Subject: Serving robot for our restaurant rental fleet

We rent equipment to restaurants and want to add a robot that carries food from the kitchen to the tables on three shelves. Rented units get hard use: chairs, kicks, spilt drinks and a new house every few months. We expect to order 2,000 a year. It should be a middle-priced product.

Each shelf must carry 10 kg, and all three may be full at once. Each must take a 320 mm platter and glasses 180 mm tall. Houses serve different dishes, so the upper shelves need to be adjustable in height. Staff send the robot off from a screen that they can read standing up.

It works indoors on tile and carpet, and IP20 is enough. Aisles narrow to 700 mm, and it must be able to turn round in them. It drives at 1.2 m/s, climbs 5 degree ramps fully laden and crosses 10 mm steps at doors. It must find its way by the infrared markers on our ceilings, and notice people, chairs and overhanging table tops. From full speed it must stop within 1 m on dry tile, and no single failed contact may keep it driving. Once stopped or flat, one person must be able to push it aside.

Please keep it under 1.45 m tall, so that staff see over it, and under 40 kg, so that two people can lift it into a van. A shift lasts ten hours. It charges overnight, within six hours, from the chargers we already own: 29.4 V, 8 A, with a three-pin GX20 plug. A 0.3 l drink spilt on any shelf must not reach the electronics.

The maker builds service robots and assembles them by hand. At this volume it can pay for tools for plastic parts, castings and profiles, but not for press tools for sheet metal.

## Design

**What the restaurant asks of the machine**

The rated mass is 35 kg, so the laden robot weighs 65 kg. Three cases size it: a 5 degree ramp, a 10 mm step with both upper shelves full, and an emergency stop at 1.2 m/s.

**Turning in the aisle and keeping the tyres down**

1. **Two driven wheels on the middle line, four casters round them.** The body is 500 mm wide and 506 mm long. Its furthest corner lies 323 mm from the turning centre, so it sweeps 645 mm. With the driven axle 150 mm further back, the front corners would sweep about 875 mm and jam in the aisle.

2. **Linked suspension.** At the foot of a 5 degree ramp the driven wheels must drop 152 × tan 5° × 176/328 = 7.1 mm below the line of the casters. Six rigid wheels would leave them in the air. On each side an arm carries the driven wheel and a lever carries the rear caster. A 24.5 N/mm spring ties the two together. Their travel lets the wheel move about 8.8 mm each way. The front casters are fixed to the chassis, so that the body leans on them when it brakes. By estimate the driven wheels bear 38 percent of the laden weight.

3. **Hub motors.** Only 51 mm lies between side frame and wheel, and the 15.88 mm arm stands in it. A geared motor has no room there. The ramp takes 65 × 9.81 × sin 5° = 56 N, and rolling at a coefficient of 0.02 takes 13 N. On a radius of 86.5 mm that is 3.0 N m a wheel, against 6 N m rated and 18 N m peak. The motor's 160 rpm gives 1.45 m/s.

**Carrying food above a low base**

4. **Two leaning uprights and an arch.** Four corner posts would stand in the way of hands. Two side uprights, 436 mm apart, leave both ends open. The crossbar that carries them must clear the electronics, so it lies 141 mm ahead of the axle. A lean of 15 degrees brings the uprights back by 128 mm at the mean bracket height, and centres the upper trays 13 mm ahead of the axle. Vertical uprights would put that load almost over the front casters.

5. **A closed crossbar with a thick floor.** The upper food load alone twists it with 20 × 9.81 × 0.128 = 25 N m. With trays and head it is about 38 N m at rest, and by estimate up to 175 N m at a step. The extruded 54 × 30 mm tube has 2.5 mm walls. Its floor is 7 mm, because the screws pass most of the moment through it. A 5 mm floor would see an estimated 120 MPa, locally 150, against a yield of 170, and that at every door step. At 7 mm it is 120 × (5/7)² = 61 MPa, locally 77. Between rest and shock the local stress swings by 47 ± 30 MPa; for lasting use the alloy bears about 69 × (1 − 47/205) = 53 MPa either way at that mean.

6. **Shelves.** The standard heights leave 242, 365 and 212 mm of headroom. The upper trays are 430 × 482 mm, folded from 3.04 mm aluminium. The uprights have bracket holes at six levels, 92 mm apart. Each bracket has five tray holes, so a tray keeps its place over the base as it is moved up the leaning frame; only at the top level does it sit 25 mm further back.

7. **Spills.** The lowest tray holds 3 mm of liquid above its mat, about 0.4 l. Its screw wells are sealed, the deck roofs the electronics, and a dam on the front shell stops liquid running back under the tray.

**Seeing, stopping and being pushed**

8. **Sensors.** A lidar looks through an 8 mm slot, 122 mm above the floor. Two depth cameras look up at 45 degrees for table tops. An infrared camera on the arch looks straight up at the markers. The touchscreen sits about 1.17 m high and leans back to face the reader.

9. **Stop circuit.** Both contacts of the stop button carry the coil current of two relays in series, so either contact cuts the drives without software. The motors then brake into a 0.47 ohm resistor, and a timer frees them 5 s after the controller lets go or the power fails. Spring-applied brakes would hold on a ramp, but without a hand release would also lock a flat robot in the aisle. A contact strip behind the bumper drops the same relays through the controller.

10. **Power.** A 25.2 V, 25.6 Ah pack lies low between the wheels. It suits the existing chargers, which plug in at the rear. A key and a button start the robot.

11. **Cables.** Head cables run in the uprights' rear channels, under snap-on covers. Motor leads rise in slack bows that take up the suspension's travel.

**Making 2,000 a year**

- Shells, fairings and arch: injection-moulded ABS, 3 mm walls, drafted. The side frames are glass-filled nylon, ribbed on both faces so that one mould serves both sides.
- Uprights, covers, crossbar and tray brackets: extruded, sawn and, where needed, drilled. Cable channels and screw ports come with the profile.
- Upright connectors: die-cast aluminium, with ribs and cored holes.
- Plate, trays, deck and sheet brackets: laser cut, and folded where needed. No press tools.
- Suspension arms and levers: laser-cut 15.88 mm steel plate, bored in jigs.
- Pins and guide rods: turned.
- Bought: hub motors, casters, battery, servo driver, computer, sensors, screen, switches, fasteners.

**Assembly and service**

1. Fit clevises, levers, arms, casters and springs to the base plate.
2. Add side frames, supports, lidar, bumper beam and board module.
3. Clamp in the hub motors; add crossbar and connectors.
4. Fit uprights, top bar, head and head cables, then the deck.
5. Fit fairings, bumper and front shell.
6. Slide in the battery from behind; add port panel and rear shell.
7. Fit the lowest tray, then brackets and upper trays.

Casters unscrew from below with the shells on. A battery change needs the lowest tray, rear shell, port panel and rear battery bracket off, which is slow. Whether the pack lasts a shift is still open; if it doesn't, it must grow.

**Check against the brief**

The floor camera, the brakes, and the wider-set casters with their ballast, all asked for below, are not in the model that follows yet. They and the answer on door wedges hold up its release.

- 10 kg a shelf, 30 kg in all: to be tested. The crossbar's floor has 170/77 = 2.2 against yield and 53/30 = 1.8 against fatigue, but the shock at a door step is an estimate, so the test must repeat it many times.
- 320 mm platter: met; the smallest surface, the lowest tray's mat, is 396 × 376 mm.
- 180 mm glasses: met at the standard heights; the least headroom is 212 mm. At the top level a tray has only 120 mm left under the screen.
- Adjustable upper shelves: met, six levels.
- Screen readable standing: met, at 1.17 m.
- Turning in 700 mm: met, 645 mm, which leaves 27 mm a side if it stands in the middle of the aisle.
- 1.2 m/s: met; the motors reach 1.45 m/s.
- 5 degree ramp: met on torque and wheel travel; missed on standing still, which needs the brakes below; grip and balance to be tested. Grip needs a friction of about 69 N / 242 N = 0.29. With both upper loads at the rear, the front casters have almost no weight left on the ramp, by estimate.
- 10 mm step: missed from rest; otherwise to be tested, and only with a run. From rest the laden front casters need about 225 N of push, while the tyres give about 145 N at a friction of 0.6. Larger casters would swing wider and so stand further in, where it tips sooner. May we supply wedges for these doors?
- Markers and obstacles: missed below the lidar's plane, otherwise to be tested. Nothing sees down there, and the bumper gives only about 2 mm. Nothing looks behind the robot either; if it must ever back out of an aisle, it needs a rear sensor too. A depth camera in the nose, above the lidar's slot, must watch the floor for feet and stairs. Its mount, its opening in the shell and its angle past the bumper have to be worked out; whether it sees them early enough to stop from 1.2 m/s has to be tested.
- Stop within 1 m: to be tested; about 0.55 m by estimate. The tyres should skid before the rear casters lift.
- No single failed contact: met in the circuit; to be tested on the robot.
- Pushed aside when stopped or flat: met on tile; 0.02 × 65 × 9.81 = 13 N fully laden, once the wheels are free. On carpet the push has to be measured.
- Under 1.45 m: met, 1.288 m. Under 40 kg: met as drawn, 35 kg rated; the floor camera, the brakes, the caster changes, the ballast and any larger pack must share the 5 kg left.
- Ten hours: to be tested. The pack gives 645 Wh, or 64 W on average. The electronics take up to 50 W with the speakers at full volume, and driving fully laden takes 13 N × 1.2 m/s = 16 W more at the wheels; the floor camera and the brakes' coils come on top. All at once that is too much, so the average over a real shift has to be worked out, and the pack must grow if it exceeds 64 W.
- Charging within six hours from the existing chargers: met; 25.6 Ah / 8 A = 3.2 h, plus the taper at the end.
- 0.3 l spill: met by volume on the lowest tray while the robot stands level. On a ramp or in braking it runs over the rim, and the upper trays have open corners, so these spills run down over the shells; to be tested.
- IP20: to be tested.
- Carpet: to be tested; it rolls harder there than the 0.02 used above. On the ramp the rated torque leaves 2 × 6/0.0865 − 56 = 83 N for rolling, a coefficient of 0.13.
- Chairs and kicks: not shown. A beam behind the bumper and ribs in the front shell lead knocks into the chassis, but what blow the 3 mm walls and their tabs bear has to be worked out and tested.
- Middle price: not costed.

Besides the door step from rest and the unseen floor below the lidar, two misses remain. With no friction brake, a stopped robot creeps down a ramp, and a switched-off one rolls freely after 5 s, so it must be parked on the level. Both driven wheels need spring-applied brakes, above 70 × 9.81 × sin 5° × 0.0865/2 = 2.6 N m each with ballast up to 40 kg, and one hand release for both that stays open. Their coils cost running time, and whether they fit in the hubs or in the 51 mm beside them must still be checked. Empty, it tips forward at a push on the arch of about 35 × 9.81 × 0.152/1.26 = 41 N, and by estimate 22 N rearward already lifts a pair of casters. Casters further out at both ends, under a rounder base that keeps the turning circle, and low ballast within the 40 kg must raise both figures; the levers have to be worked out again, for the ramp too, and pushing at the arch has to show whether that is enough.

design.py (build123d, millimetres) builds the pieces and their assembly, and ends with product, the parts list, where each made piece names the folder of its shop programs. Its other words: bodies: what moves as one, the first standing still; joins: how the copies of a body hold; joints: a tree, each at 0 in the pose drawn; stops: copies that meet at the end of a range; followers: pushed along until they touch; rolls: how it runs on the floor; springs: their two ends; order: each copy with the way it comes from, and how far; show: about six seconds of the product at work; along: threaded on before the wire is fixed; bends: pressed aside as the other moves; carries: the load of its use; yearly: how many are made in a year; spec: the ratings, loads, sizes and flows of such a product; drives: what moves each axis; tools: tool points with their payload; harnesses: wires and cables with their ends, holds and runs, cut to length. Part 1 of 4:

FILE: design.py
"""Three-tray restaurant delivery robot. +x is its right, +y its heading; the origin is on the floor between the drive wheels."""
import math
from functools import cache

from build123d import *


# Whole robot
HEIGHT, HALF_WIDTH, CLEARANCE = 1288, 250, 33
WALL, SEAM, DRAFT = 3, 0.4, 1
BASE_T, PLATE_T, PANEL_T, SHEET_T, SHEET_R, PANE_T = 6.35, 4.76, 2.66, 2.28, 2.5, 1.5
FREE = {3: 3.4, 3.5: 3.9, 4: 4.5, 4.8: 5.5, 5: 5.5, 6: 6.6, 10: 10.5}  # clearance holes, ISO 273
PILOT = {3.5: 2.8, 4.8: 3.8}  # cored holes for tapping screws
CLINCH = {3: 4.2, 4: 5.4}  # holes for self-clinching nuts
GROMMET_HOLE, GROMMET_BORE, GROMMET_LIP = 12, 8, 2
SIDES = (1, -1)  # right, left
UP, DOWN, RIGHT, LEFT, AHEAD, BACK = (0, 0, 1), (0, 0, -1), (1, 0, 0), (-1, 0, 0), (0, 1, 0), (0, -1, 0)

# Loop frame. Its own axes: x across, y through its depth, z up along the lean
LEAN, FRAME_Y = 15, 195
FOOT_SEAM, HEAD_SEAM = 308, 1152
POST_IN, POST_BEVEL, POST_OUT = 218, 238, 246
POST_FLAT, POST_HALF = 20, 36
POST_LENGTH = HEAD_SEAM - FOOT_SEAM
POST_WALL, CELL_IN, CELL_HALF = 3, 224, 14.5
COVER_T, COVER_LEG, BARB, BARB_X, PRY_GROOVE = 2.2, 1.3, 0.5, 236, (1, 1.5)
FOOT_HOLES, HEAD_HOLES = [(0, 35), (0, 68)], [(-7, -10), (7, -10), (0, -34)]  # the top pair stands within the top bar's width
FRAME = Pos(0, FRAME_Y, 0) * Rot(LEAN, 0, 0)
FOOT, HEAD = FRAME * Pos(0, 0, FOOT_SEAM), FRAME * Pos(0, 0, HEAD_SEAM)
FOOT_Z = (FOOT * Pos(0, POST_HALF)).position.Z  # the uprights' feet are sawn level, so that the shells slide in under them

# Base shells. Rows: height, half width, reach, corner radius, crown, flare of the sides
DECK_TOP, SLOT_LOW, SLOT_HIGH = 258, 118, 126
NECK_TOP = DECK_TOP + WALL
REAR_ROWS = [(CLEARANCE, 180, 222, 54, 10, 1), (41, 196, 230, 58, 13, 1), (54, 214, 236, 63, 17, 1), (72, 229, 242, 67, 21, 1),
             (95, 240, 246, 71, 25, 1), (122, 245, 249, 73, 27, 1), (150, 245, 250, 73, 27, 1), (175, 244, 246, 71, 26, 1),
             (195, 242, 238, 66, 24, 1.2), (211, 235, 228, 62, 22, 2), (224, 222, 215, 57, 20, 3), (234, 207, 201, 52, 18, 3.2),
             (245, 194, 190, 49, 17, 2.8), (NECK_TOP, 188, 184, 47, 16, 2.2)]
FRONT_ROWS = [(SLOT_HIGH, 241, 252, 40, 37, 2), (155, 240, 247, 42, 37, 2), (184, 238.5, 241, 44, 36, 2), (205, 237, 236, 46, 35, 2),
              (226, 229, 222, 48, 32, 2), (246, 215, 205, 50, 27, 2), (NECK_TOP, 199, 185, 46, 20, 2)]
CREASE_ROW, SLOT_END = 3, 235  # where the front breaks into its shoulder; half length of the lidar slot
BUMPER_ROWS = [(CLEARANCE, 180, 239, 16, 12, 2), (41, 198, 244, 16, 17, 2), (54, 216, 248, 16, 23, 2), (72, 231, 251, 16, 29, 2),
               (94, 241, 254, 16, 34, 2), (SLOT_LOW, 245, 256, 16, 36, 2)]
BUMPER_BACK, BUMPER_LIP = 186, 212
BUMPER_GIVE = 2  # room for its ends to spring back
# Where the shells rise to an upright. Rows: place along the frame, inner face, its half depth, half depth at the bevel
HORN_ROWS = [(105, 190, 24, 36), (190, 191, 27, 37), (245, 193, 30, 39), (270, 208, 25, 37), (288, 215, 22, 36),
             (FOOT_SEAM, POST_IN - 0.4, POST_FLAT, POST_HALF), (FOOT_SEAM + 22, POST_IN, POST_FLAT, POST_HALF)]
SHELL_EDGE = 243.6
# The bevel that frames a fairing. Rows: half width, how far outside the fairing's edge, and how much further at the rear
CHEEK_ROWS = [(246, 3.8, -3), (236, 24, 7), (196, 37, 14)]
CHEEK_TAPER = [(-140, 0), (-260, 35)]  # behind the fairing it runs on round the bilge: y, depth under the side
TAB_WIDTH, TAB_TIP = 22, 8
REAR_LOW_TABS, REAR_TOP_TABS = [(s * 76, -205) for s in SIDES], [(x, -156) for x in (80, 0, -80)]
BUMPER_HOLES, NOSE_HOLE = [(x, 221) for x in (92, 42, -42, -92)], (0, 162)
NOSE_RIBS, RIB_T = (152, 184), 1.7
WING_X, WING_LENGTH, WING_T, DAM, DAM_Y = 196, 40, 2.4, (356, 2, 5), 151.5

# Port panel: charging socket, key switch, power button (x, hole)
PORT_Y, PORT_LOW, PORT_HIGH, PORT_WIDTH, CONTROL_Z = -222, 46, 135, 108, 112
CHARGE, KEY, BUTTON = (-30, 20), (6, 19), (38, 12)
KEY_BOW = (18, 16, 2)  # diameter, distance from the panel, thickness
KEY_FLATS, CHARGE_FRONT, CHARGE_CUPS, CHARGE_PINS = 16, 13, 13.5, (5.5, (150, 270, 30))  # GX20 socket
PORT_FOOT, PORT_FOOT_HOLES = 24, [(s * 20, -206) for s in SIDES]

# Depth cameras in the front shoulder
EYE_AT, EYE_YAW, EYE_PITCH = (68, 191, 246), 35, 45
EYE_LENGTH, EYE_WIDTH = 70, 14
SCOOP_FLOOR, SCOOP_HALF, SCOOP_BACK, SCOOP_BLEND, PROW_Y = 224, 124, 166, 18, 221
EYE_BODY, EYE_BACK, EYE_SCREW = (72, 18, 12), 17, 25

# Side fairings and their lights
BILGE_R, BILGE_Z, FAIRING_DEPTH, FAIRING_IN = 100, 124, 6, 186
FAIRING_REAR, FAIRING_TOP, FAIRING_SLOPE = -150, 194, 3.5
FAIRING_CORNER, FAIRING_SWEEP = 42, 42
LIGHT_WIDTH, LIGHT_END, LEDGE_END, LIGHT_SEAT, LIGHT_LEAD_Y = 8, 36, 98, 245.7, -100
STRIP, DIFFUSER_WALL, DIFFUSER_T = (2.7, 1.2), 2.2, 4.3  # the strip stands on edge, so that it bends round the corner the flat way
WHEEL_ARCH = (62, 97, 61)  # half length on the floor and at its top, height
FAIRING_TABS, FAIRING_BOSS = [(162, 101), (162, -91)], -24
STAY_Y, STAY_WIDTH, STAY_Z, STAY_PEG_Z = -120, 34, 143, 160

# Head, measured up the frame from its seam. Rows: depth, half width, top, corner radius, crown, flare
CAP_ROWS = [(-POST_HALF, 247.6, 136, 66, 14, 1), (-27, 248.2, 152, 68, 17, 1), (-15, 248.6, 165, 70, 21, 1), (0, 248.7, 172, 71, 23, 1),
            (15, 248.6, 170, 69, 22, 1), (27, 248.1, 163, 66, 21, 1), (POST_HALF, 247.4, 155, 63, 20, 1)]
OPENING_ROWS = {1: [(0, POST_IN, 94, 58, 8, 0), (POST_FLAT, POST_IN + 0.5, 98, 57, 8, 0), (POST_HALF, POST_BEVEL, 134, 58, 15, 0)],
                -1: [(0, POST_IN, 94, 58, 8, 0), (POST_FLAT, POST_IN + 0.5, 96, 57, 8, 0), (POST_HALF, POST_BEVEL, 118, 57, 12, 0)]}
POD_ROWS = {1: [(0, 108, 16, 36, 3, 15), (POST_FLAT, 107, 15, 36, 3, 15), (32, 106, 13, 35, 3, 14), (POST_HALF, 104, 11, 33, 3, 13.5)],
            -1: [(0, 108, 16, 36, 3, 15), (12, 106, 13, 35, 3, 15), (POST_FLAT, 103, 9, 34, 3, 15), (27, 93, -2, 30, 3, 15)]}
POD_BLEND = 15  # where the pod's flanks run into the arch
POD_SCREW, APRON_SCREW = (103, 46), (100, 88)
LABEL, LABEL_Z, LABEL_DEPTH = (106, 50, 3), 41, 0.4  # recess for the rating plate
POD_PILOT, LEG_RIB_Z, LAP, LAP_PLAY, CAP_HOOK = 12, 12, 2.5, 0.2, (4.5, 7, 1.2, 120)
GLASS_LOW, GLASS_HIGH, GLASS_CROWN, GLASS_HALVES, GLASS_T = -6, 114, 7, (93, 124), 1.1
SCREEN_Z, SCREEN = 50, (154, 86)
LCD = (164, 98, 6)
TURRET_Y, TURRET_FOOT, TURRET_TOP, TURRET_EYE = 7, (72, 69, 28), (58, 46, 19), 24  # its foot is centred, and runs out down the back of the cap
TURRET_SEAM = (0.8, 0.5)
VENT_WIDTH, VENT_HEIGHT, VENT_PITCH, CORNER_VENT = 20, 2, 4, (17, 23)
STOP_X, STOP_SEAT, COLLAR_TOP, COLLAR_D, WELL_D, STOP_D = 166, 153, 163, 48, 33, 16  # latched, the button still stands 2 over its collar
SCALLOP_D, SCALLOP_Z, SCALLOP_TILT = 22, 156, 4
TURRET_Z = (HEIGHT - TURRET_Y * math.sin(math.radians(LEAN))) / math.cos(math.radians(LEAN)) - HEAD_SEAM
TURRET = Pos(0, TURRET_Y, TURRET_Z) * Rot(-LEAN, 0, 0)  # level, so that the marker camera looks straight up
BAR_Z, BAR_WIDTH, BAR_R, BAR_SPIGOT = 100, 28, 54, 46
BAR_TOP = BAR_Z + PLATE_T
SPACER = 40
CAP_SPACER_X, BRACKET_SCREW_X, FACE_SCREW = 76, 32, (34, 119)
INSERT_HOLE, INSERT_LENGTH = 5.6, 8  # for a heat-set insert M4 of 6.3 over its knurl
MARKER_BODY, MARKER_DROP, MARKER_SCREW = (28, 28, 12), 32, 9.5
HEAD_BOARD, HEAD_BOARD_Z = (76, 44), 62

# Trays
TRAY_WIDTH, TRAY_LENGTH, TRAY_T, TRAY_R, TRAY_CORNER = 430, 482, 3.04, 4, 52
SIDE_LIP, END_LIP = (356, 20), (304, 15)
TRAY_LEVELS = [514 + 92 * k for k in range(6)]
TRAY_Z = (TRAY_LEVELS[0], TRAY_LEVELS[4])
BRACKET, BRACKET_T, BRACKET_DROP, BRACKET_PITCH = (44, 112, 30), 5, 20, 18
STUD_X, STUD_HOLE = 188, 5
LOW_TRAY, LOW_TRAY_TOP, LOW_TRAY_RIM, LOW_TRAY_Y, MAT_T = (202, 192, 48, 18), 275, 11, -8, 1.5
MAT_Z = LOW_TRAY_TOP - MAT_T - 3  # the raised rim holds 0.4 l
SEAL = (9, 4.3, 0.8)  # nylon washers close the screw wells
LOW_TRAY_WELLS = [(s * 140, LOW_TRAY_Y + t * 90) for s in SIDES for t in SIDES]
DISH_AT, MUG_AT = (52, -108), (-48, 100)

# Running gear
WHEEL_D, WHEEL_WIDTH, WHEEL_X = 173, 45, 196
AXLE_Z = WHEEL_D / 2
AXLE_D, AXLE_FLAT, LEAD_X, STATOR_TOOTH = 15, 6, 165, (19, 6.5)
# The front casters are fast to the chassis, so that the body leans on them when it brakes. On each side an arm carries the drive wheel, a lever
# the rear caster, and a spring links the two: all six wheels stay on an uneven floor, and the drive wheels bear about two fifths of the weight
ARM_X, ARM_WIDTH, ARM_TOP, ARM_SWING = 142, 15.88, 102, 3.5  # arm and lever together give the drive wheel 8.8 each way; the foot of a 5 degree ramp takes 7.1
PIVOT_YS, PIVOT_Z, PIVOT_BOSS = (100, -46), 60, 11  # wheel arm, rear lever
PIVOT_D, PIVOT_PLAY, BUSH_D, BUSH_OVERSIZE, LEAD_IN = 10, 0.04, 12, 0.06, 0.5
STOP_PIN, BUMP, BUMP_HOLE = (-36, 8), (19.8, 14.5), 19.5  # a second pin behind each pivot, in a wide polyurethane bush
PIN_HEAD, PIN_GROOVE, PIN_LENGTH = (14, 1.6), (8, 1.1), 32.5  # groove for DIN 6799
CLAMP, CLAMP_PITCH, SADDLE = (15.875, 40, 12.7), 27, (70, 91.5)
CLEVIS, CLEVIS_WALL, CLEVIS_SCREW, CLEVIS_DOWEL = (28.575, 60, 38.1), 5, 13, 25
PIN_GRIP = math.ceil(CLEVIS[0])
ROD_Y, ROD_Z, ROD_SLOT = 38, 62, (19, 9.525)
ROD_D, ROD_ENDS, ROD_RELIEF, TOMMY_Z, TOMMY_D = 7.938, (13, 11), (4.6, 2), 60, 2.5
SPRING_D, SPRING_WIRE, SPRING_COILS, SPRING_FITTED, SPRING_FREE = 19, 2.8, 6, 36, 42
CUP_D, CUP_T, CUP_SPIGOT, CUP_PLAY, CUP_BORE, CUP_MOUTH = 22, 3, 5, 0.4, 8.5, 10
TRACK_STOCK, SPRING_STOCK = 0.5, 0.2  # milled off the wheel arm where the cup slides, ground off each end of the spring
REBOUND, REBOUND_FITTED, BUFFER_BORE, ROD_WASHER = (18, 14.5), 12, 7.4, (20, 2)
CASTER_D, CASTER_WIDTH, CASTER_HEIGHT, CASTER_TRAIL, CASTER_ROOM = 63, 22, 84, 20, 56
CASTER_PLATE, CASTER_PITCH, SEAT_SCREW = (60, 2.5), 46, 14
CASTER_YS = (172, -156)
CASTER_FOOT_X, CASTER_FOOT, CASTER_FOOT_SCREW, CASTER_FOOT_DOWEL = 60, (48, 22), 17, 7
CASTERS = [(s * ARM_X, y) for y in CASTER_YS for s in SIDES]

# Chassis
PLATE_Z = CLEARANCE + WALL
PLATE_TOP = PLATE_Z + BASE_T
SEAT_TOP, SPRING_LOW = CASTER_HEIGHT + BASE_T, ARM_TOP + CUP_T
SPRING_TOP = SPRING_LOW + SPRING_FITTED
ROD_TOP = SPRING_TOP + CUP_T
ROD_LENGTH = ROD_TOP - ROD_Z
DOWEL_HOLE, DOWEL_DEPTH = 4.13, 7  # slips over a 4 mm dowel that is pressed into the base plate, with room for the pitch error of a pair
DECK_Z = DECK_TOP - SHEET_T
CROSSBAR, CROSSBAR_WALL, CROSSBAR_Y, PORT_R = (54, 30), 2.5, 141, 5.5
CROSSBAR_FLOOR, FLOOR_FILLET = 7, 1.5  # its bottom wall passes the loop frame's pitching moment to the supports and side frames
PORT_THREAD, DRIVER_HOLE = 18, 11.5
CROSSBAR_TOP = DECK_Z - SPACER
CROSSBAR_LOW, CROSSBAR_Z = CROSSBAR_TOP - CROSSBAR[1], CROSSBAR_TOP - CROSSBAR[1] / 2
CROSSBAR_PORTS = [(s * (CROSSBAR[0] / 2 - PORT_R), t * (CROSSBAR[1] / 2 - PORT_R)) for s in SIDES for t in SIDES]
CROSSBAR_ROWS = [CROSSBAR_Y + s * 9 for s in SIDES]
SUPPORT_X, SUPPORT, DECK_SPACER_X = 66, (12.7, 31.75), 164
CONNECTOR_WEB, CONNECTOR_RIB, CONNECTOR_DEPTH, TONGUE = 5, 3.6, 18.6, 84
SIDE_X, SIDE_DEPTH, SIDE_RIB, SIDE_GRID, SIDE_BOSS = 113, 18, 2, 40, (10, 18)
SIDE_FEET, SIDE_HEADS, SIDE_WINDOWS, SIDE_BAR_Z = (-60, 20, 60), (-140, 55), (-20, -100), 200
SIDE_PEGS, SIDE_PEG_D = (-78, 78), 6  # moulded pegs that stand a side frame in the base plate
SILL_Z, BRIDGE, LANE, TIE_MOUNT_XS = 208, 4, 7, (134, 192)
AERIAL, AERIAL_AT = (14, 42, 0.8), (SIDE_X - WALL / 2, SIDE_GRID / 2, 227)
BATTERY, BATTERY_Y, BATTERY_PLAY = (100, 270, 74), -29, 0.5  # it slides out between the rear casters
PAD, PAD_FITTED, PAD_Z = (90, 20, 6), 4, 38
RAIL_X, RAIL_HEIGHT, RAIL_SUNK, LIP_FLARE = 24, 12.7, 0.8, 20
RAIL_LENGTH = BATTERY[1] + 2 * PAD_FITTED
RAIL_HOLES = [(s * RAIL_X, BATTERY_Y + t * 100) for s in SIDES for t in SIDES]
BATTERY_LEAD = (36, BATTERY_Y - BATTERY[1] / 2, 118)
SPEAKER, SPEAKER_PITCH, SPEAKERS = 52, 42, [(s * 77, 45) for s in SIDES]
LIDAR_Y, LIDAR_Z, LIDAR, LIDAR_PITCH = 214, 92, 50, 41
LIDAR_FOOT_HOLES = [(s * 16, 171) for s in SIDES]
BEAM_Z, BEAM_HALF, BEAM_PLAY, BEAM_SCREW_Z = 110, 212, 0.5, 99
EDGE_HALF, EDGE_WIDTH, EDGE_T, EDGE_Z = 216, 12, 4, BEAM_Z + 1  # the contact strip inside the bumper
EDGE_BLOCK, EDGE_MOUTH = 10, 207  # its end block
RESISTOR, RESISTOR_AT, RESISTOR_LUG = (15, 49, 15), (80, -40), 35  # 50 W aluminium-housed type
RESISTOR_PITCH, RESISTOR_FOOT = (21.4, 39.7), (7, 9, 2.6)

# Board module
CARRIER_TOP, CARRIER_YS, CARRIER_GROMMETS = 142, (-174, 102), [(s * 80, 60) for s in SIDES]
BRAKE_GROMMET = (80, 25)
CARRIER_SCREWS = [(y, 130) for y in (84, STAY_Y + 10, STAY_Y - 10)]  # the rear two hold a fairing stay too
BOARD_T, BOARD_EDGE, STANDOFF = 1.6, 4.5, (4.2, 8)
BOARD_Z = CARRIER_TOP - SHEET_T + STANDOFF[1]
POWER_BOARD, POWER_AT, FUSE_PEG = (120, 96), (38, -122), (18.1, -38)
MOTION_BOARD, MOTION_AT = (68, 96), (-64, -122)
DRIVER, DRIVER_Y, COMPUTER, COMPUTER_Y, EAR = (116, 64, 20), -32, (116, 76, 22), 52, 12
DECK_WINDOW = (14, 42)  # over each axle clamp, outboard of the electronics


# ---------------------------------------------------------------- outlines and bodies that several pieces share
def tan(angle):
    return math.tan(math.radians(angle))


def polar(r, angle):
    return Vector(r * math.cos(math.radians(angle)), r * math.sin(math.radians(angle)))


def facing(at, way):
    """The place of a piece whose +z points that way."""
    return Plane(origin=at, z_dir=way).location


def crowned(half, top, r, crown, flare, foot):
    """An arch on the line y = foot: flared sides, round corners and a crowned top."""
    corner, rise = Vector(half - r, top - crown - r), crown + r
    big = (corner.X ** 2 + rise ** 2 - r ** 2) / (2 * crown)
    turn = 90 - math.degrees(math.asin(corner.X / (big - r)))
    right = [corner + polar(r, a) for a in (flare, (flare + turn) / 2, turn)]
    left = [Vector(-p.X, p.Y) for p in right]
    heel = right[0].X + (right[0].Y - foot) * tan(flare)
    with BuildSketch() as outline:
        with BuildLine():
            Polyline(left[0], (-heel, foot), (heel, foot), right[0])
            ThreePointArc(*right)
            ThreePointArc(right[2], (0, top), left[2])
            ThreePointArc(*left[::-1])
        make_face()
    return outline.face()


def rounded(points):
    """A polygon of (x, y) or (x, y, corner radius), counter-clockwise."""
    with BuildSketch() as outline:
        Polygon(*[p[:2] for p in points], align=None)
        for x, y, r in (p for p in points if len(p) == 3):
            fillet(outline.vertices().sort_by_distance((x, y, 0))[0], r)
    return outline.face()


def oblong(length, width, r):
    with BuildSketch() as outline:
        RectangleRounded(length, width, r)
    return outline.face()


def lofted(faces, ruled=False):
    return Solid.make_loft([f.outer_wire() for f in faces], ruled)


def block(x0, x1, y0, y1, z0, z1):
    return Solid.make_box(abs(x1 - x0), abs(y1 - y0), abs(z1 - z0), Plane((min(x0, x1), min(y0, y1), min(z0, z1))))


def peg(at, way, d, length, draft=0):
    """A round boss, pin or hole that widens along its way by the draft."""
    plane = Plane(origin=at, z_dir=way)
    return Solid.make_cone(d / 2, d / 2 + length * tan(draft), length, plane) if draft else Solid.make_cylinder(d / 2, length, plane)


def inset(rows, wall):
    """The rows of the surface that lies one wall further in."""
    out = []
    for k, (at, half, top, r, crown, flare) in enumerate(rows):
        a, b = rows[max(k - 1, 0)], rows[min(k + 1, len(rows) - 1)]
        side, end = (wall * math.hypot(1, (b[i] - a[i]) / (b[0] - a[0])) for i in (1, 2))
        out.append((at, half - side, top - end, r - wall, crown, flare))
    return out


def stretched(rows, first, last):
    """The same rows, run on (or cut back) at their two ends."""
    def moved(a, b, by):
        return tuple(p + (p - q) * by / abs(a[0] - b[0]) for p, q in zip(a, b))
    return [moved(rows[0], rows[1], first), *rows[1:-1], moved(rows[-1], rows[-2], last)]


def row_at(rows, at):
    """A row between two others."""
    a, b = next((a, b) for a, b in zip(rows, rows[1:]) if at <= b[0])
    return tuple(p + (q - p) * (at - a[0]) / (b[0] - a[0]) for p, q in zip(a, b))


def hull(rows, foot, turn=0):
    return lofted([Pos(0, 0, z) * Rot(0, 0, turn) * crowned(*row, foot) for z, *row in rows])


def both_sides(shape):
    return [shape, shape.mirror(Plane.YZ)]


def horn(wall=0):
    """The swelling that carries the base up to the right upright."""
    faces = []
    for at, inner, flat, half in stretched(HORN_ROWS, wall, wall):
        side = [(inner + wall + 0.6, flat - wall / 2), (POST_BEVEL + wall / 3, half - wall), (HALF_WIDTH + 10 + wall, half - wall)]
        faces.append(FRAME * Pos(0, 0, at) * rounded([*[(x, -y) for x, y in side], *side[::-1], (inner + wall, 0)]))
    return lofted(faces, ruled=True)


def horn_trim():
    """The shells end under the fairings and below the uprights."""
    return [*both_sides(block(SHELL_EDGE, 300, 60, 300, 0, FOOT_Z - SEAM)), block(-300, 300, 0, 300, FOOT_Z - SEAM, 400)]


def frame_y(depth, z):
    return FRAME_Y + depth / math.cos(math.radians(LEAN)) - z * tan(LEAN)


def fairing_top(y):
    return FAIRING_TOP + (y - FAIRING_REAR) * tan(FAIRING_SLOPE)


def light_outline(grow):
    """The rear and top edge of a fairing, which the light follows, run on ahead."""
    rear = FAIRING_REAR - grow
    return rounded([(rear, BILGE_Z), (300, BILGE_Z - 10), (300, fairing_top(300) + grow), (rear, fairing_top(rear) + grow, FAIRING_CORNER + grow)])


def light_band(inner, outer, x0, x1, short=0, end=LIGHT_END, draft=0):
    with BuildPart() as band:
        with BuildSketch(Plane.YZ.offset(x0)):
            add(light_outline(outer))
            add(light_outline(inner), mode=Mode.SUBTRACT)
            with Locations((end - short, BILGE_Z + 1 + short)):
                Rectangle(300, 200, align=(Align.MAX, Align.MIN), mode=Mode.INTERSECT)
        extrude(amount=x1 - x0, taper=draft)
    return band.part


def fairing_outline(grow):
    """A fairing seen from the side: a low panel that sweeps up into the upright."""
    front, rear = [(FRAME * Pos(0, s * (POST_HALF + grow), FOOT_SEAM - SEAM + grow)).position for s in (1, -1)]
    knee = fairing_top(frame_y(-POST_HALF, FAIRING_TOP)) + grow
    return rounded([(FAIRING_REAR - grow, 0), (frame_y(POST_HALF + grow, 0), 0), (front.Y, front.Z), (rear.Y, rear.Z),
                    (frame_y(-POST_HALF - grow, knee), knee, FAIRING_SWEEP - grow), (FAIRING_REAR - grow, FAIRING_TOP + grow, FAIRING_CORNER + grow)])


def fairing_prism(x0, grow0, x1, grow1):
    return lofted([Plane.YZ.offset(x) * fairing_outline(g) for x, g in ((x0, grow0), (x1, grow1))], ruled=True)


def bilge_section(y, depth):
    low, half = BILGE_Z - BILGE_R + depth, HALF_WIDTH - depth
    return Plane.XZ.offset(-y) * rounded([(0, low), (half, low, BILGE_R - depth), (half, 400), (0, 400)])


def flank(depth):
    """All that lies deeper than this under the right side and its round bilge."""
    return Solid.extrude(bilge_section(-300, depth), (0, 600, 0))


def cheek(wall):
    """The bevel over the right fairing's light, and the shoulder that leads from it to the neck."""
    return lofted([Plane.YZ.offset(x - 0.8 * wall) * Pos(-back, 0) * light_outline(grow - 0.7 * wall) for x, grow, back in CHEEK_ROWS], ruled=True)


def cheek_cut(wall):
    """What the same bevel takes off the corner behind the right fairing."""
    faces = []
    for y, depth in CHEEK_TAPER:
        r = BILGE_R - depth - wall
        with BuildSketch() as outside:
            with BuildLine():
                bilge = CenterArc((0, 0), r, 0, -45)
                Polyline(bilge @ 1, bilge @ 1 + polar(BILGE_R, 225), (2 * BILGE_R, -2 * BILGE_R), (2 * BILGE_R, BILGE_Z), (r, BILGE_Z), bilge @ 0)
            make_face()
        faces.append(Plane.XZ.offset(-y) * Pos(HALF_WIDTH - BILGE_R, BILGE_Z) * outside.face())
    return lofted(faces, ruled=True)


def behind(depth):
    """All that lies behind this depth of the leaning frame."""
    return FRAME * block(-400, 400, depth, -600, -300, 600)


def ahead_of(depth):
    return FRAME * block(-400, 400, depth, 600, -300, 600)


def caster_rooms():
    """The circles that the casters swing in."""
    return [peg((x, y, CASTER_D), DOWN, 2 * CASTER_ROOM - 1, CASTER_D, DRAFT) for x, y in CASTERS]


def port_pocket(grow, y0, y1):
    """The recess for the port panel; its sill slopes away through the shell's bottom edge."""
    faces = []
    for y in (y0, y1):
        g, low = grow + (PORT_Y - y) * tan(4), PORT_LOW - (PORT_Y - y) - grow
        faces.append(Plane.XZ.offset(-y) * Pos(0, (low + PORT_HIGH) / 2) * oblong(PORT_WIDTH + 2 * g, PORT_HIGH - low + 2 * g, 6 + g))
    return lofted(faces, ruled=True)


def eye_plane(side=1):
    """The slanted facet that a depth camera looks through; z points out."""
    level = polar(math.cos(math.radians(EYE_PITCH)), 90 - side * EYE_YAW)
    return Plane((side * EYE_AT[0], *EYE_AT[1:]), x_dir=polar(-1, -side * EYE_YAW), z_dir=(level.X, level.Y, math.sin(math.radians(EYE_PITCH))))


def brow(wall):
    """The prow between the two camera facets."""
    with BuildPart() as prow:
        add(block(-SCOOP_HALF - 14 + wall, SCOOP_HALF + 14 - wall, 140 + wall, 260, SCOOP_FLOOR - 1 - 2 * wall, NECK_TOP - wall))
        for plane in (eye_plane(1), eye_plane(-1), Plane((0, PROW_Y, SCOOP_FLOOR), z_dir=(0, 1, tan(6)))):
            split(bisect_by=plane.offset(-wall), keep=Keep.BOTTOM)
    return prow.part


def scoop(wall):
    """The hollow round the cameras; its walls blend into its floor."""
    with BuildPart() as hollow:
        with BuildSketch(Pos(0, SCOOP_BACK + 60, SCOOP_FLOOR - wall)):
            RectangleRounded(2 * SCOOP_HALF + 1.5 * wall, 120 + 1.5 * wall, SCOOP_BLEND + 0.75 * wall)
        extrude(amount=NECK_TOP + 2 - SCOOP_FLOOR + wall, taper=-17)
        fillet(hollow.edges().group_by(Axis.Z)[0], SCOOP_BLEND + wall)
    return hollow.part


@cache
def rear_body(wall=0, past=0):
    rows = stretched(inset(REAR_ROWS, wall), past, past)
    return hull(rows, -200 - wall, 180).cut(*both_sides(cheek_cut(wall))).fuse(*both_sides(cheek(wall))).fuse(*both_sides(horn(wall)))


@cache
def front_body(wall=0):
    rows = stretched(inset(FRONT_ROWS, wall), wall, -wall)
    nose, shoulder = hull(rows[:CREASE_ROW + 1], 70 - wall), hull(rows[CREASE_ROW:], 70 - wall)
    return nose.fuse(shoulder).cut(scoop(wall)).fuse(brow(wall)).fuse(*both_sides(horn(wall)))


@cache
def bumper_body(wall=0):
    return hull(stretched(inset(BUMPER_ROWS, wall), -wall, wall), BUMPER_BACK - wall)


def turret(wall=0):
    (a, b, r), (c, d, s) = TURRET_FOOT, TURRET_TOP
    return lofted([Pos(0, 0, 135 - wall) * oblong(a - 2 * wall, b - 2 * wall, r - wall), TURRET * Pos(0, 0, -wall) * oblong(c - 2 * wall, d - 2 * wall, s - wall)], ruled=True)


def arch(wall):
    rows = stretched(inset(CAP_ROWS, wall), wall / 5, wall / 5)
    return lofted([Plane.XZ.offset(-y) * crowned(*row, SEAM - wall) for y, *row in rows])


@cache
def cap_body(wall=0):
    collar = peg((STOP_X, 0, COLLAR_TOP - wall), (0, 0, -1), COLLAR_D - 2 * wall, 40, 10)
    well = peg((STOP_X, 0, STOP_SEAT - wall), (0, 0, 1), WELL_D - 2 + 2 * wall, 30, 3)
    scallops = Pos(STOP_X, 0, SCALLOP_Z) * Rot(0, SCALLOP_TILT, 0) * peg((-32, 0, SCALLOP_D / 2), RIGHT, SCALLOP_D + 2 * wall, 64)  # for the fingers that twist it free
    return arch(wall).fuse(turret(wall), collar.cut(scallops)).cut(well)


def vents(side):
    """Three slots in the turret's front (1) or rear (-1), and two short ones in each front corner."""
    top = TURRET_Z - 4 - side * 6.5
    slots = [(-VENT_WIDTH / 2, VENT_WIDTH / 2, k) for k in range(3)] + [(s * CORNER_VENT[0], s * CORNER_VENT[1], k) for s in SIDES for k in (-0.6, 0.4) if side > 0]
    return [block(x0, x1, TURRET_Y + (12 if side > 0 else -17), TURRET_Y + side * 34, top - k * VENT_PITCH - VENT_HEIGHT, top - k * VENT_PITCH) for x0, x1, k in slots]


@cache
def head_body(side, wall=0):
    """The front (1) or rear (-1) half of arch and pod. With a wall: the room in it, open toward the cap."""
    if wall:
        band = block(-300, 300, -side * wall, side * (POST_HALF - wall), -1, 200)
    else:
        _, half, top, *rest = inset(CAP_ROWS, WALL)[-1 if side > 0 else 0]
        band = Solid.extrude(Plane.XZ * crowned(half - SEAM, top - 2 * SEAM, *rest, SEAM), (0, side * POST_HALF, 0))
    band = band.fuse(block(-150, 150, -side * wall, side * (POST_HALF - wall), -30, 1))  # down to the pod's chin
    arches, windows = stretched(inset(OPENING_ROWS[side], -wall), 4, 0.5), []
    for y, *row in stretched(inset(POD_ROWS[side], wall), wall, -wall):
        with BuildSketch() as window:
            add(crowned(*row_at(arches, y)[1:], -40))
            add(Rot(0, 0, 180) * crowned(*row, -200), mode=Mode.SUBTRACT)
            fillet(window.vertices().sort_by(Axis.Y)[-2:], POD_BLEND + wall)
        windows.append(Plane.XZ.offset(-side * y) * window.face())
    mouth = [Plane.XZ.offset(-side * depth) * crowned(*row, -40) for depth, *row in (row_at(arches, y), arches[-1])]
    return band.cut(lofted(windows, ruled=True)).cut(lofted(mouth, ruled=True))


def head_lap(wall, depth):
    """The front half's room at the seam, run on rearward."""
    edge = [(POST_IN - 40, -30), (POST_IN - 10, SEAM), (POST_BEVEL, SEAM), (POST_BEVEL, 180)]
    seam = head_body(1, wall) & Plane.XZ * rounded([*edge, *[(-x, z) for x, z in edge[::-1]]])
    return Solid.extrude(seam.face(), (0, -depth, 0))


def glass_outline(grow=0):
    (low, high), z0, z1 = [h + grow for h in GLASS_HALVES], GLASS_LOW - grow, GLASS_HIGH + grow
    with BuildSketch() as outline:
        with BuildLine():
            Polyline((-high, z1), (-low, z0), (low, z0), (high, z1))
            ThreePointArc((high, z1), (0, z1 + GLASS_CROWN), (-high, z1))
        make_face()
        fillet(outline.vertices().group_by(Axis.Y)[-1], 8 + grow)
        fillet(outline.vertices().group_by(Axis.Y)[0], 30 + grow)
    return outline.face()


def low_tray_outline(shrink=0):
    half, top, r, crown = LOW_TRAY
    with BuildSketch() as outline:
        add(crowned(half - shrink, top - shrink, r - shrink, crown, 0, 0))
        mirror(about=Plane.XZ)
    return outline.face()


def fold(sheet, at, heading, width, angle, t=SHEET_T, r=SHEET_R):
    """A bend that starts at a point of the sheet's underside, up (+) or down (-): the bend, and the next leg's underside with y leading away."""
    start, pivot = sheet.location * Pos(*at) * Rot(0, 0, heading - 90), t + r if angle > 0 else -r
    edge = Plane.XZ * Pos(0, t / 2) * Face.make_rect(width, t)
    bend = Solid.revolve(edge, abs(angle), Axis((0, 0, pivot), (angle, 0, 0)))
    return start * bend, Plane(start * Pos(0, 0, pivot) * Rot(angle, 0, 0) * Pos(0, 0, -pivot))


def leg(plane, width, length, corner=0, t=SHEET_T):
    """The flat leg after a bend."""
    tip = (corner,) if corner else ()
    outline = rounded([(-width / 2, 0), (width / 2, 0), (width / 2, length, *tip), (-width / 2, length, *tip)])
    return Solid.extrude(plane * outline, plane.z_dir * t)


def fork_tab(at, heading, length):
    """A moulded tab whose open slot takes a screw; its root lies that far along the heading."""
    tip, root = [(x - TAB_TIP) * tan(0.55) for x in (-TAB_TIP - 1, length + 1)]
    with BuildPart() as tab:
        with BuildSketch():
            add(rounded([(-TAB_TIP, -TAB_WIDTH / 2, 3), (length, -TAB_WIDTH / 2 - 2), (length, TAB_WIDTH / 2 + 2), (-TAB_TIP, TAB_WIDTH / 2, 3)]))
            SlotCenterPoint((-10, 0), (0, 0), FREE[4], mode=Mode.SUBTRACT)
        extrude(amount=2 * WALL, both=True)
        with BuildSketch(Plane.XZ):  # draft on both faces
            Polygon((-TAB_TIP - 1, -tip), (length + 1, -root), (length + 1, WALL + root), (-TAB_TIP - 1, WALL + tip), align=None)
        extrude(amount=TAB_WIDTH, both=True, mode=Mode.INTERSECT)
    return Pos(*at) * Rot(0, 0, heading) * tab.part


def corners(x, y, centre=(0, 0)):
    return [(centre[0] + s * x / 2, centre[1] + t * y / 2) for s in SIDES for t in SIDES]


def board_holes(size, centre=(0, 0)):
    return corners(size[0] - 2 * BOARD_EDGE, size[1] - 2 * BOARD_EDGE, centre)


def ear_holes(size, y):
    return corners(size[0] + EAR, size[1] - 16, (0, y))


def point(place, *at):
    return tuple((place * Pos(*at)).position)


# ---------------------------------------------------------------- places that follow from the sizes
FRAME_UP, FRAME_AHEAD = Plane(FRAME).z_dir, Plane(FRAME).y_dir
LEVERS = [Plane.YZ.offset(s * ARM_X).location for s in SIDES]
CLEVISES = [(s * ARM_X, y + STOP_PIN[0] / 2) for s in SIDES for y in PIVOT_YS]
PINS = [Plane((s * (ARM_X + CLEVIS[0] / 2), y + dy, PIVOT_Z + dz), DOWN, (-s, 0, 0)).location for s in SIDES for y in PIVOT_YS for dy, dz in ((0, 0), STOP_PIN)]
CLEVIS_BORES = [(dy - STOP_PIN[0] / 2, PIVOT_Z - PLATE_TOP + dz) for dy, dz in ((0, 0), STOP_PIN)]
CASTER_HOLES = [p for at in CASTERS for p in corners(CASTER_PITCH, CASTER_PITCH, at)]
SPEAKER_HOLES = [p for at in SPEAKERS for p in corners(SPEAKER_PITCH, SPEAKER_PITCH, at)]
LIDAR_HOLES = corners(LIDAR_PITCH, LIDAR_PITCH, (0, LIDAR_Y))
BOARD_HOLES = board_holes(POWER_BOARD, POWER_AT) + board_holes(MOTION_BOARD, MOTION_AT)
UNIT_HOLES = ear_holes(DRIVER, DRIVER_Y) + ear_holes(COMPUTER, COMPUTER_Y)
SIDE_FOOT_HOLES = [(s * SIDE_X, y) for s in SIDES for y in SIDE_FEET]
SIDE_HEAD_HOLES = [(s * SIDE_X, y) for s in SIDES for y in SIDE_HEADS]
SIDE_BAR_HOLES = [(s * SIDE_X, y) for s in SIDES for y in CROSSBAR_ROWS]
SUPPORT_HOLES = [(s * SUPPORT_X, y) for s in SIDES for y in CROSSBAR_ROWS]
SUPPORTS = [(s * SUPPORT_X, CROSSBAR_Y) for s in SIDES]
SUPPORT_FACE = CROSSBAR_Y + SUPPORT[1] / 2
PIVOT_FOOT_HOLES = [(x, y + s * CLEVIS_SCREW) for x, y in CLEVISES for s in SIDES]
CASTER_ARMS = [Pos(0, CASTER_YS[0]) * Rot(0, 0, 90 - 90 * s) * Plane.XZ.location for s in SIDES]
CASTER_SEATS = [Pos(x, y, CASTER_HEIGHT) * Rot(0, 0, 90 * (y > 0)) for x, y in CASTERS]
CASTER_FOOT_HOLES, CASTER_FOOT_DOWELS = [[(s * (CASTER_FOOT_X + t * reach), CASTER_YS[0]) for s in SIDES for t in SIDES] for reach in (CASTER_FOOT_SCREW, CASTER_FOOT_DOWEL)]
DOWELS = [(x, y + s * CLEVIS_DOWEL) for x, y in CLEVISES for s in SIDES] + SUPPORT_HOLES + CASTER_FOOT_DOWELS
RESISTOR_HOLES = corners(*RESISTOR_PITCH, RESISTOR_AT)[::3]
DECK_SPACERS = [(s * DECK_SPACER_X, CROSSBAR_Y) for s in SIDES]
RODS = [(s * ARM_X, ROD_Y) for s in SIDES]
BATTERY_ENDS = [Plane((0, BATTERY_Y + s * (RAIL_LENGTH / 2 + SHEET_T), PLATE_TOP), (s, 0, 0), (0, -s, 0)).location for s in SIDES]
STAYS = [Pos(0, STAY_Y) * Rot(0, 0, 90 - 90 * s) for s in SIDES]
STAY_FOOT, STAY_FACE = SIDE_X + SIDE_DEPTH / 2, HALF_WIDTH - WALL - GROMMET_LIP
EDGE_CLIPS = [(s * SIDE_X, y) for s in SIDES for y in (SIDE_WINDOWS[0] - LANE, SIDE_WINDOWS[0] + LANE, SIDE_WINDOWS[1])]
TIE_MOUNTS = [Plane((s * x, CROSSBAR_Y - CROSSBAR[0] / 2, CROSSBAR_Z), RIGHT, BACK).location for s in SIDES for x in TIE_MOUNT_XS]
AERIALS = [Plane((s * AERIAL_AT[0], *AERIAL_AT[1:]), AHEAD, (-s, 0, 0)).location for s in SIDES]
HUBS = [Plane((s * WHEEL_X, 0, AXLE_Z), x_dir=UP, z_dir=(s, 0, 0)).location for s in SIDES]
BRACKET_YS = [frame_y(0, z - BRACKET_DROP) for z in TRAY_Z]
TRAY_Y = sum(BRACKET_YS) / 2
# A tray is the same both ways round. Its brackets step back by one hole at each level, so that two of its three studs a side find holes with it plumb over the base
HOLE_PITCH = (TRAY_LEVELS[1] - TRAY_LEVELS[0]) * tan(LEAN)
STUDS = [(s * STUD_X, k * HOLE_PITCH) for s in SIDES for k in (-2, 0, 2)]
BRACKETS = [Pos(s * POST_IN, y, z) * Rot(0, 0, 90 - 90 * s) for y, z in zip(BRACKET_YS, TRAY_Z) for s in SIDES]
MARKER = TURRET * Pos(0, 0, -MARKER_DROP)
LEG_FORK = [(POST_IN, 0), (CELL_IN + PLATE_T + 1.2, 0), (CELL_IN + PLATE_T + LAP_PLAY, BAR_WIDTH / 2 + SEAM), (POST_IN, BAR_WIDTH / 2 + SEAM)]
CAP_BOSSES = [HEAD * facing((s * CAP_SPACER_X, 0, BAR_TOP + SPACER), DOWN) for s in SIDES]
BRACKET_WEB = BAR_WIDTH / 2 + 1 + SHEET_R  # inner faces of the head bracket's two webs
POD_BOSSES = [(s * x, y, z) for (x, z), y in ((POD_SCREW, 0), (APRON_SCREW, -BRACKET_WEB)) for s in SIDES]
POD_SEATS = [(x, y and y - SHEET_T, z) for x, y, z in POD_BOSSES]  # the upper two clamp the head bracket's wings
HEAD_BOARD_SEAT = Plane((0, -BRACKET_WEB - SHEET_T, HEAD_BOARD_Z), x_dir=LEFT, z_dir=AHEAD).location
CONTROLS = [Plane.XZ.offset(-PORT_Y).location * Pos(x, CONTROL_Z) for x, _ in (CHARGE, KEY, BUTTON)]
INLET = CONTROLS[0] * Pos(0, 0, -PANEL_T)

# Sockets of the bought units: plug, mouth, way out, way of the pins
PLUGS = {"XT60": (15.6, 8.2, 8), "MR30": (11.7, 5.5, 6), "JST XH 2": (7.3, 5.7, 5), "JST PH 2": (5.8, 4.5, 4.5), "JST PH 3": (7.8, 4.5, 4.5),
         "JST PH 4": (9.8, 4.5, 4.5), "JST PH 5": (11.8, 4.5, 4.5), "JST GH 5": (7.5, 4.2, 3), "JST PHD 2x5": (11.8, 5, 4.5), "JST PHD 2x8": (17.8, 5, 4.5), "JST VH 2": (7.9, 8.5, 7),
         "U.FL": (3, 3, 1)}
XT60_PINS = (3.5, 7.2)
DRIVER_TOP, COMPUTER_TOP = CARRIER_TOP + DRIVER[2], CARRIER_TOP + COMPUTER[2]
DRIVER_SOCKETS = {"power": ("XT60", (32, -56, DRIVER_TOP), UP, LEFT), "can": ("JST PH 4", (-44, -56, DRIVER_TOP), UP, RIGHT),
                  **{f"phases {s}": ("MR30", (s * 48, -30, DRIVER_TOP), UP, AHEAD) for s in SIDES},
                  **{f"encoder {s}": ("JST PHD 2x5", (s * 48, -11, DRIVER_TOP), UP, AHEAD) for s in SIDES}}
COMPUTER_SOCKETS = {"power": ("JST VH 2", (16, 22, COMPUTER_TOP), UP, RIGHT), "serial": ("JST PH 3", (-24, 22, COMPUTER_TOP), UP, RIGHT),
                    **{f"sound {s}": ("JST PH 2", (s * COMPUTER[0] / 2, 60, COMPUTER_TOP - 6), (s, 0, 0), AHEAD) for s in SIDES},
                    "display": ("JST PHD 2x8", (-50, 78, COMPUTER_TOP), UP, AHEAD), "marker": ("JST PH 5", (-50, 56, COMPUTER_TOP), UP, AHEAD),
                    "lidar": ("JST GH 5", (0, COMPUTER_Y + COMPUTER[1] / 2, CARRIER_TOP + 11), AHEAD, RIGHT),
                    **{f"aerial {s}": ("U.FL", (s * 54, 36, COMPUTER_TOP), UP, AHEAD) for s in SIDES},
                    **{f"depth {s}": ("JST GH 5", (s * 20, 82, COMPUTER_TOP), UP, RIGHT) for s in SIDES}}
LIDAR_SOCKET = ("JST GH 5", (0, LIDAR_Y - LIDAR / 2, LIDAR_Z + 10), BACK, RIGHT)
EDGE_SOCKET = ("JST PH 2", (-EDGE_HALF - EDGE_BLOCK / 2, EDGE_MOUTH, EDGE_Z), BACK, RIGHT)
EYE_SOCKET = ("JST GH 5", (0, 4.5, -EYE_BACK - 7), (0, 1, -1), RIGHT)
MARKER_SOCKET = ("JST GH 5", (-MARKER_BODY[0] / 2, 0, 5), LEFT, AHEAD)
SCREEN_SOCKETS = {"video": ("JST PHD 2x8", (-58, 23, 50), UP, RIGHT), "power": ("JST XH 2", (-30, 23, 22), DOWN, RIGHT)}


# ---------------------------------------------------------------- base shells
def rear_side_openings():
    """What the rear shell leaves free for the fairings and their lights."""
    light = Solid.extrude(Plane.YZ.offset(170) * light_outline(LIGHT_WIDTH + SEAM), (200, 0, 0))
    return [block(-370, 370, FAIRING_REAR - 1, 300, -60, BILGE_Z + 20), *both_sides(light)]


def wing_tab():
    """Laps from the tip of the rear shell's right wing over the front shell, under one screw with it."""
    (x, y), draft = DECK_SPACERS[0], tan(0.55)
    root, tip = y - WING_LENGTH, y + TAB_TIP
    with BuildPart() as tab:
        with BuildSketch(Plane.XY.offset(NECK_TOP)):
            add(rounded([(x - 9, tip, 3), (x - 10, y - 14, 6), (WING_X - 4, root), (WING_X, root), (WING_X - 1, y - 18), (x + 9, tip, 3)]))
            SlotCenterPoint((x, y + 10), (x, y), FREE[4], mode=Mode.SUBTRACT)
        extrude(amount=2 * WALL, both=True)
        with BuildSketch(Plane.YZ * Pos(0, NECK_TOP)):  # draft on both faces
            Polygon(*[(v, (v - y + 12) * draft) for v in (root, tip)], *[(v, WING_T - (v - y + 4) * draft) for v in (tip, root)], align=None)
        extrude(amount=HALF_WIDTH, mode=Mode.INTERSECT)
    return tab.part


def make_rear_shell():
    with BuildPart() as shell:
        add(rear_body())
        add(rear_body(WALL, 0.7), mode=Mode.SUBTRACT)
        add([ahead_of(-SEAM / 2), *horn_trim(), *caster_rooms()], mode=Mode.SUBTRACT)
        for opening in rear_side_openings():
            add(opening, mode=Mode.SUBTRACT)
        add(port_pocket(WALL, -270, PORT_Y - SEAM) & rear_body(WALL / 2))
        add(port_pocket(0, -271, PORT_Y), mode=Mode.SUBTRACT)
        add([fork_tab((x, y, CLEARANCE), -90, 24) & rear_body(WALL / 3) for x, y in REAR_LOW_TABS])
        add([fork_tab((x, y, DECK_TOP), -90, 40) & rear_body(WALL / 3, 0.7) for x, y in REAR_TOP_TABS])
        add(both_sides(wing_tab()))
    return shell.part


def eye_opening(side):
    """A camera window, bevelled so that it draws upward."""
    return lofted([eye_plane(side).offset(d) * oblong(EYE_LENGTH + 2 * g, EYE_WIDTH + 2 * g, 6.5 + g) for d, g in ((-WALL, 0), (0.1, 3.3))])


def front_screw_holes():
    return [peg((x, y, DECK_TOP), UP, FREE[4], WALL) for x, y in (NOSE_HOLE, *DECK_SPACERS)]


def nose_rib(x):
    """Bears on the crossbar when the shell is kicked."""
    y, z, height = CROSSBAR_Y + CROSSBAR[0] / 2 + 0.6, CROSSBAR_Z - 7, 70
    return lofted([Pos(x, y + 50, z + h) * Face.make_rect(RIB_T + 2 * h * tan(0.5), 100 + 2 * h * tan(0.5)) for h in (0, height)], ruled=True)


def lidar_slot():
    """All that lies under the front shell's rim, which steps down to the bumper at both ends."""
    half = [(300, 0), (300, SLOT_LOW + 2 * SEAM), (SLOT_END + SEAM, SLOT_LOW + 2 * SEAM), (SLOT_END, SLOT_HIGH)]
    return Solid.extrude(Plane.XZ * rounded([*half, *[(-x, z) for x, z in half[::-1]]]), (0, 400, 0))


def make_front_shell():
    with BuildPart() as shell:
        add(front_body())
        add(front_body(WALL).cut(*[nose_rib(s * x) for s in SIDES for x in NOSE_RIBS]), mode=Mode.SUBTRACT)
        add(behind(SEAM / 2), mode=Mode.SUBTRACT)
        add(lidar_slot(), mode=Mode.SUBTRACT)
        add(horn_trim(), mode=Mode.SUBTRACT)
        add([eye_opening(1), eye_opening(-1), *front_screw_holes()], mode=Mode.SUBTRACT)
        with BuildSketch(Pos(0, DAM_Y, NECK_TOP)):  # a dam keeps spilt drink from running back under the low tray
            Rectangle(*DAM[:2])
        extrude(amount=DAM[2], taper=2)
    return shell.part


def bumper_ends():
    """The bumper stops short of the fairings."""
    return both_sides(behind(POST_HALF + BUMPER_GIVE) & block(160, 300, 0, 300, 0, 200))

def make_bumper():
    """Screwed along its bottom lip only: a touch springs its wall back, and squeezes the contact strip against the beam."""
    with BuildPart() as bumper:
        add(bumper_body())
        add(bumper_body(WALL), mode=Mode.SUBTRACT)
        add(bumper_ends(), mode=Mode.SUBTRACT)
        add(caster_rooms(), mode=Mode.SUBTRACT)
        add(block(-161, 161, 0, BUMPER_LIP, 0, 200), mode=Mode.SUBTRACT)
        add([peg((x, y, CLEARANCE), UP, FREE[4], WALL) for x, y in BUMPER_HOLES], mode=Mode.SUBTRACT)
    return bumper.part


def fairing_blank(wall=0):
    return fairing_prism(FAIRING_IN - wall, 0.6 - wall, HALF_WIDTH + 1, -0.5 - wall)


def light_lead(side=1):
    return (side * LIGHT_SEAT, LIGHT_LEAD_Y, fairing_top(LIGHT_LEAD_Y) + DIFFUSER_WALL + STRIP[1] / 2)


@cache
def make_right_fairing():
    seat, (low, high, top) = CELL_IN + CONNECTOR_WEB, WHEEL_ARCH
    with BuildPart() as fairing:
        add(fairing_blank() & flank(0))
        add(flank(FAIRING_DEPTH), mode=Mode.SUBTRACT)
        add(fairing_blank(WALL) & flank(WALL), mode=Mode.SUBTRACT)
        with BuildSketch(Plane.YZ.offset(FAIRING_IN - 1)):
            add(rounded([(-low, 0), (low, 0), (high, top, 14), (-high, top, 14)]))
        extrude(amount=60, taper=DRAFT, mode=Mode.SUBTRACT)
        add(caster_rooms(), mode=Mode.SUBTRACT)
        add(light_band(-2, LIGHT_WIDTH, HALF_WIDTH - FAIRING_DEPTH, LIGHT_SEAT, end=LEDGE_END).cut(fairing_blank(WALL / 2)))  # ledge for the light, run on into the sweep
        with BuildSketch(Plane(light_lead(), x_dir=AHEAD, z_dir=LEFT)):
            SlotOverall(10, 4)
        extrude(amount=WALL, mode=Mode.SUBTRACT)
        add([fork_tab((x, y, CLEARANCE), 0, 45) & flank(1) for x, y in FAIRING_TABS])
        add(FOOT * peg((seat, 0, FAIRING_BOSS), RIGHT, 7.4, HALF_WIDTH - 2 - seat, 0.5))
        add(FOOT * peg((HALF_WIDTH - WALL, 0, FAIRING_BOSS), LEFT, PILOT[3.5] - 0.3, HALF_WIDTH - seat, 0.5), mode=Mode.SUBTRACT)
        add(peg((STAY_FACE - 7, STAY_Y, STAY_PEG_Z), RIGHT, GROMMET_BORE + 0.2, 10, DRAFT))  # plugs into the stay's grommet
        add(peg((HALF_WIDTH - WALL, STAY_Y, STAY_PEG_Z), LEFT, GROMMET_BORE - 3.2, 10, DRAFT), mode=Mode.SUBTRACT)
    return fairing.part


def mirrored(part):
    with BuildPart() as other:
        add(part)
        mirror(about=Plane.YZ, mode=Mode.REPLACE)
    return other.part


def make_left_fairing():
    return mirrored(make_right_fairing())


def make_right_diffuser():
    with BuildPart() as diffuser:
        add(light_band(0, LIGHT_WIDTH, LIGHT_SEAT, LIGHT_SEAT + DIFFUSER_T, draft=DRAFT))
        add(light_band(DIFFUSER_WALL, LIGHT_WIDTH - DIFFUSER_WALL, LIGHT_SEAT, LIGHT_SEAT + STRIP[0] + 0.2, 1.5), mode=Mode.SUBTRACT)
    return diffuser.part


def make_left_diffuser():
    return mirrored(make_right_diffuser())


def make_depth_window():
    with BuildPart() as pane:
        with BuildSketch():
            RectangleRounded(EYE_LENGTH + 6, EYE_WIDTH + 6, 8)
        extrude(amount=PANE_T)
    return pane.part


def make_low_tray():
    under, hem = MAT_Z - WALL, LOW_TRAY_TOP - LOW_TRAY_RIM
    with BuildPart() as tray:
        add(lofted([Pos(0, LOW_TRAY_Y, z) * low_tray_outline(s) for z, s in ((hem, 0), (LOW_TRAY_TOP - 1, 0.5), (LOW_TRAY_TOP, 1.5))], True))
        add(lofted([Pos(0, LOW_TRAY_Y, z) * low_tray_outline(s) for z, s in ((hem, WALL), (under, WALL + 0.3))]), mode=Mode.SUBTRACT)
        add(lofted([Pos(0, LOW_TRAY_Y, z) * low_tray_outline(s) for z, s in ((MAT_Z, WALL + 0.5), (LOW_TRAY_TOP, WALL))]), mode=Mode.SUBTRACT)
        # Ribs that bear on the deck
        for size, grid in (((270, 1.8), (0, 60, 1, 4)), ((1.8, 180), (70, 0, 3, 1))):
            with BuildSketch(Pos(0, LOW_TRAY_Y, under)):
                with GridLocations(*grid):
                    Rectangle(*size)
            extrude(amount=DECK_TOP - under, taper=0.6)
        add([peg((x, y, DECK_TOP), UP, 15, under - DECK_TOP, DRAFT) for x, y in LOW_TRAY_WELLS])
        add([peg((x, y, NECK_TOP), UP, SEAL[0] + 1, 20, DRAFT) for x, y in LOW_TRAY_WELLS], mode=Mode.SUBTRACT)
        add([peg((x, y, DECK_TOP), UP, FREE[4], WALL) for x, y in LOW_TRAY_WELLS], mode=Mode.SUBTRACT)
    return tray.part


def make_mat():
    with BuildPart() as mat:
        extrude(low_tray_outline(4), amount=MAT_T, dir=UP)
    return mat.part


# ---------------------------------------------------------------- loop frame and trays
def upright_section():
    """A closed cell for the spigots, between two cable channels that open outward."""
    rib = CELL_HALF + POST_WALL
    channel = [(CELL_IN, rib), (BARB_X - 2.5, rib), (BARB_X - 2.5, rib - 0.8), (BARB_X, rib - 0.8), (BARB_X, rib), (POST_OUT + 1, rib),
               (POST_OUT + 1, POST_HALF - POST_WALL), (POST_BEVEL + 1, POST_HALF - POST_WALL, 3), (CELL_IN, POST_FLAT + 1, 1)]
    with BuildSketch() as section:
        add(rounded([(POST_IN, 0), (POST_OUT, 0), (POST_OUT, POST_HALF, 0.5), (POST_BEVEL, POST_HALF, 6), (POST_IN, POST_FLAT, 6)]))
        add(rounded(channel), mode=Mode.SUBTRACT)
        mirror(about=Plane.XZ)
        with Locations((CELL_IN, 0)):
            RectangleRounded(POST_OUT - POST_WALL - CELL_IN, 2 * CELL_HALF, 0.4, align=(Align.MIN, Align.CENTER), mode=Mode.SUBTRACT)
    return section.face()


@cache
def make_right_upright():
    inner = Plane((POST_IN, 0, 0), x_dir=BACK, z_dir=LEFT)
    with BuildPart() as upright:
        extrude(upright_section(), amount=POST_LENGTH, dir=UP)
        split(bisect_by=Plane((0, POST_HALF, 0), z_dir=(0, tan(LEAN), 1)))
        for d, holes in ((6, FOOT_HOLES), (4, [(y, POST_LENGTH + z) for y, z in HEAD_HOLES])):
            with Locations(*[inner.location * Pos(*hole) for hole in holes]):
                CounterSinkHole(FREE[d] / 2, 1.12 * d, depth=8, counter_sink_angle=90)  # ISO 10642
        levels = [point(FOOT.inverse(), POST_IN, frame_y(0, z - BRACKET_DROP) + s * BRACKET_PITCH / 2, z - BRACKET_DROP) for z in TRAY_LEVELS for s in SIDES]
        add([peg(at, RIGHT, 5, 8) for at in levels], mode=Mode.SUBTRACT)
    return upright.part


def make_left_upright():
    return mirrored(make_right_upright())


def cover_section():
    """A crowned strip with two barbed legs. Their 45 degree catches let go when a blade in the groove along an edge peels it off."""
    edge, root, tip = HALF_WIDTH - 1.4, CELL_HALF + POST_WALL, BARB_X - 2.6
    lip, land, heel = POST_OUT + PRY_GROOVE[0], POST_HALF - PRY_GROOVE[1], POST_HALF - POST_WALL
    with BuildSketch() as section:
        with BuildLine():
            ThreePointArc((edge, -POST_HALF), (HALF_WIDTH, 0), (edge, POST_HALF))
            ThreePointArc((edge - COVER_T, POST_WALL - POST_HALF), (HALF_WIDTH - COVER_T, 0), (edge - COVER_T, POST_HALF - POST_WALL))
            for s in SIDES:
                Polyline(*[(x, s * y) for x, y in ((edge, POST_HALF), (lip, POST_HALF), (lip, land), (POST_OUT, land), (POST_OUT, heel), (edge - COVER_T, heel))])
        make_face()
        hook = [(edge, root), (edge, root + COVER_LEG), (tip, root + COVER_LEG), (tip, root + 0.3), (BARB_X - 1, root - BARB), (BARB_X - BARB, root - BARB), (BARB_X, root)]
        for s in SIDES:
            Polygon(*[(x, s * y) for x, y in hook][::s], align=None)
    return section.face()


def make_upright_cover():
    with BuildPart() as cover:
        extrude(cover_section(), amount=POST_LENGTH, dir=UP)
    return cover.part
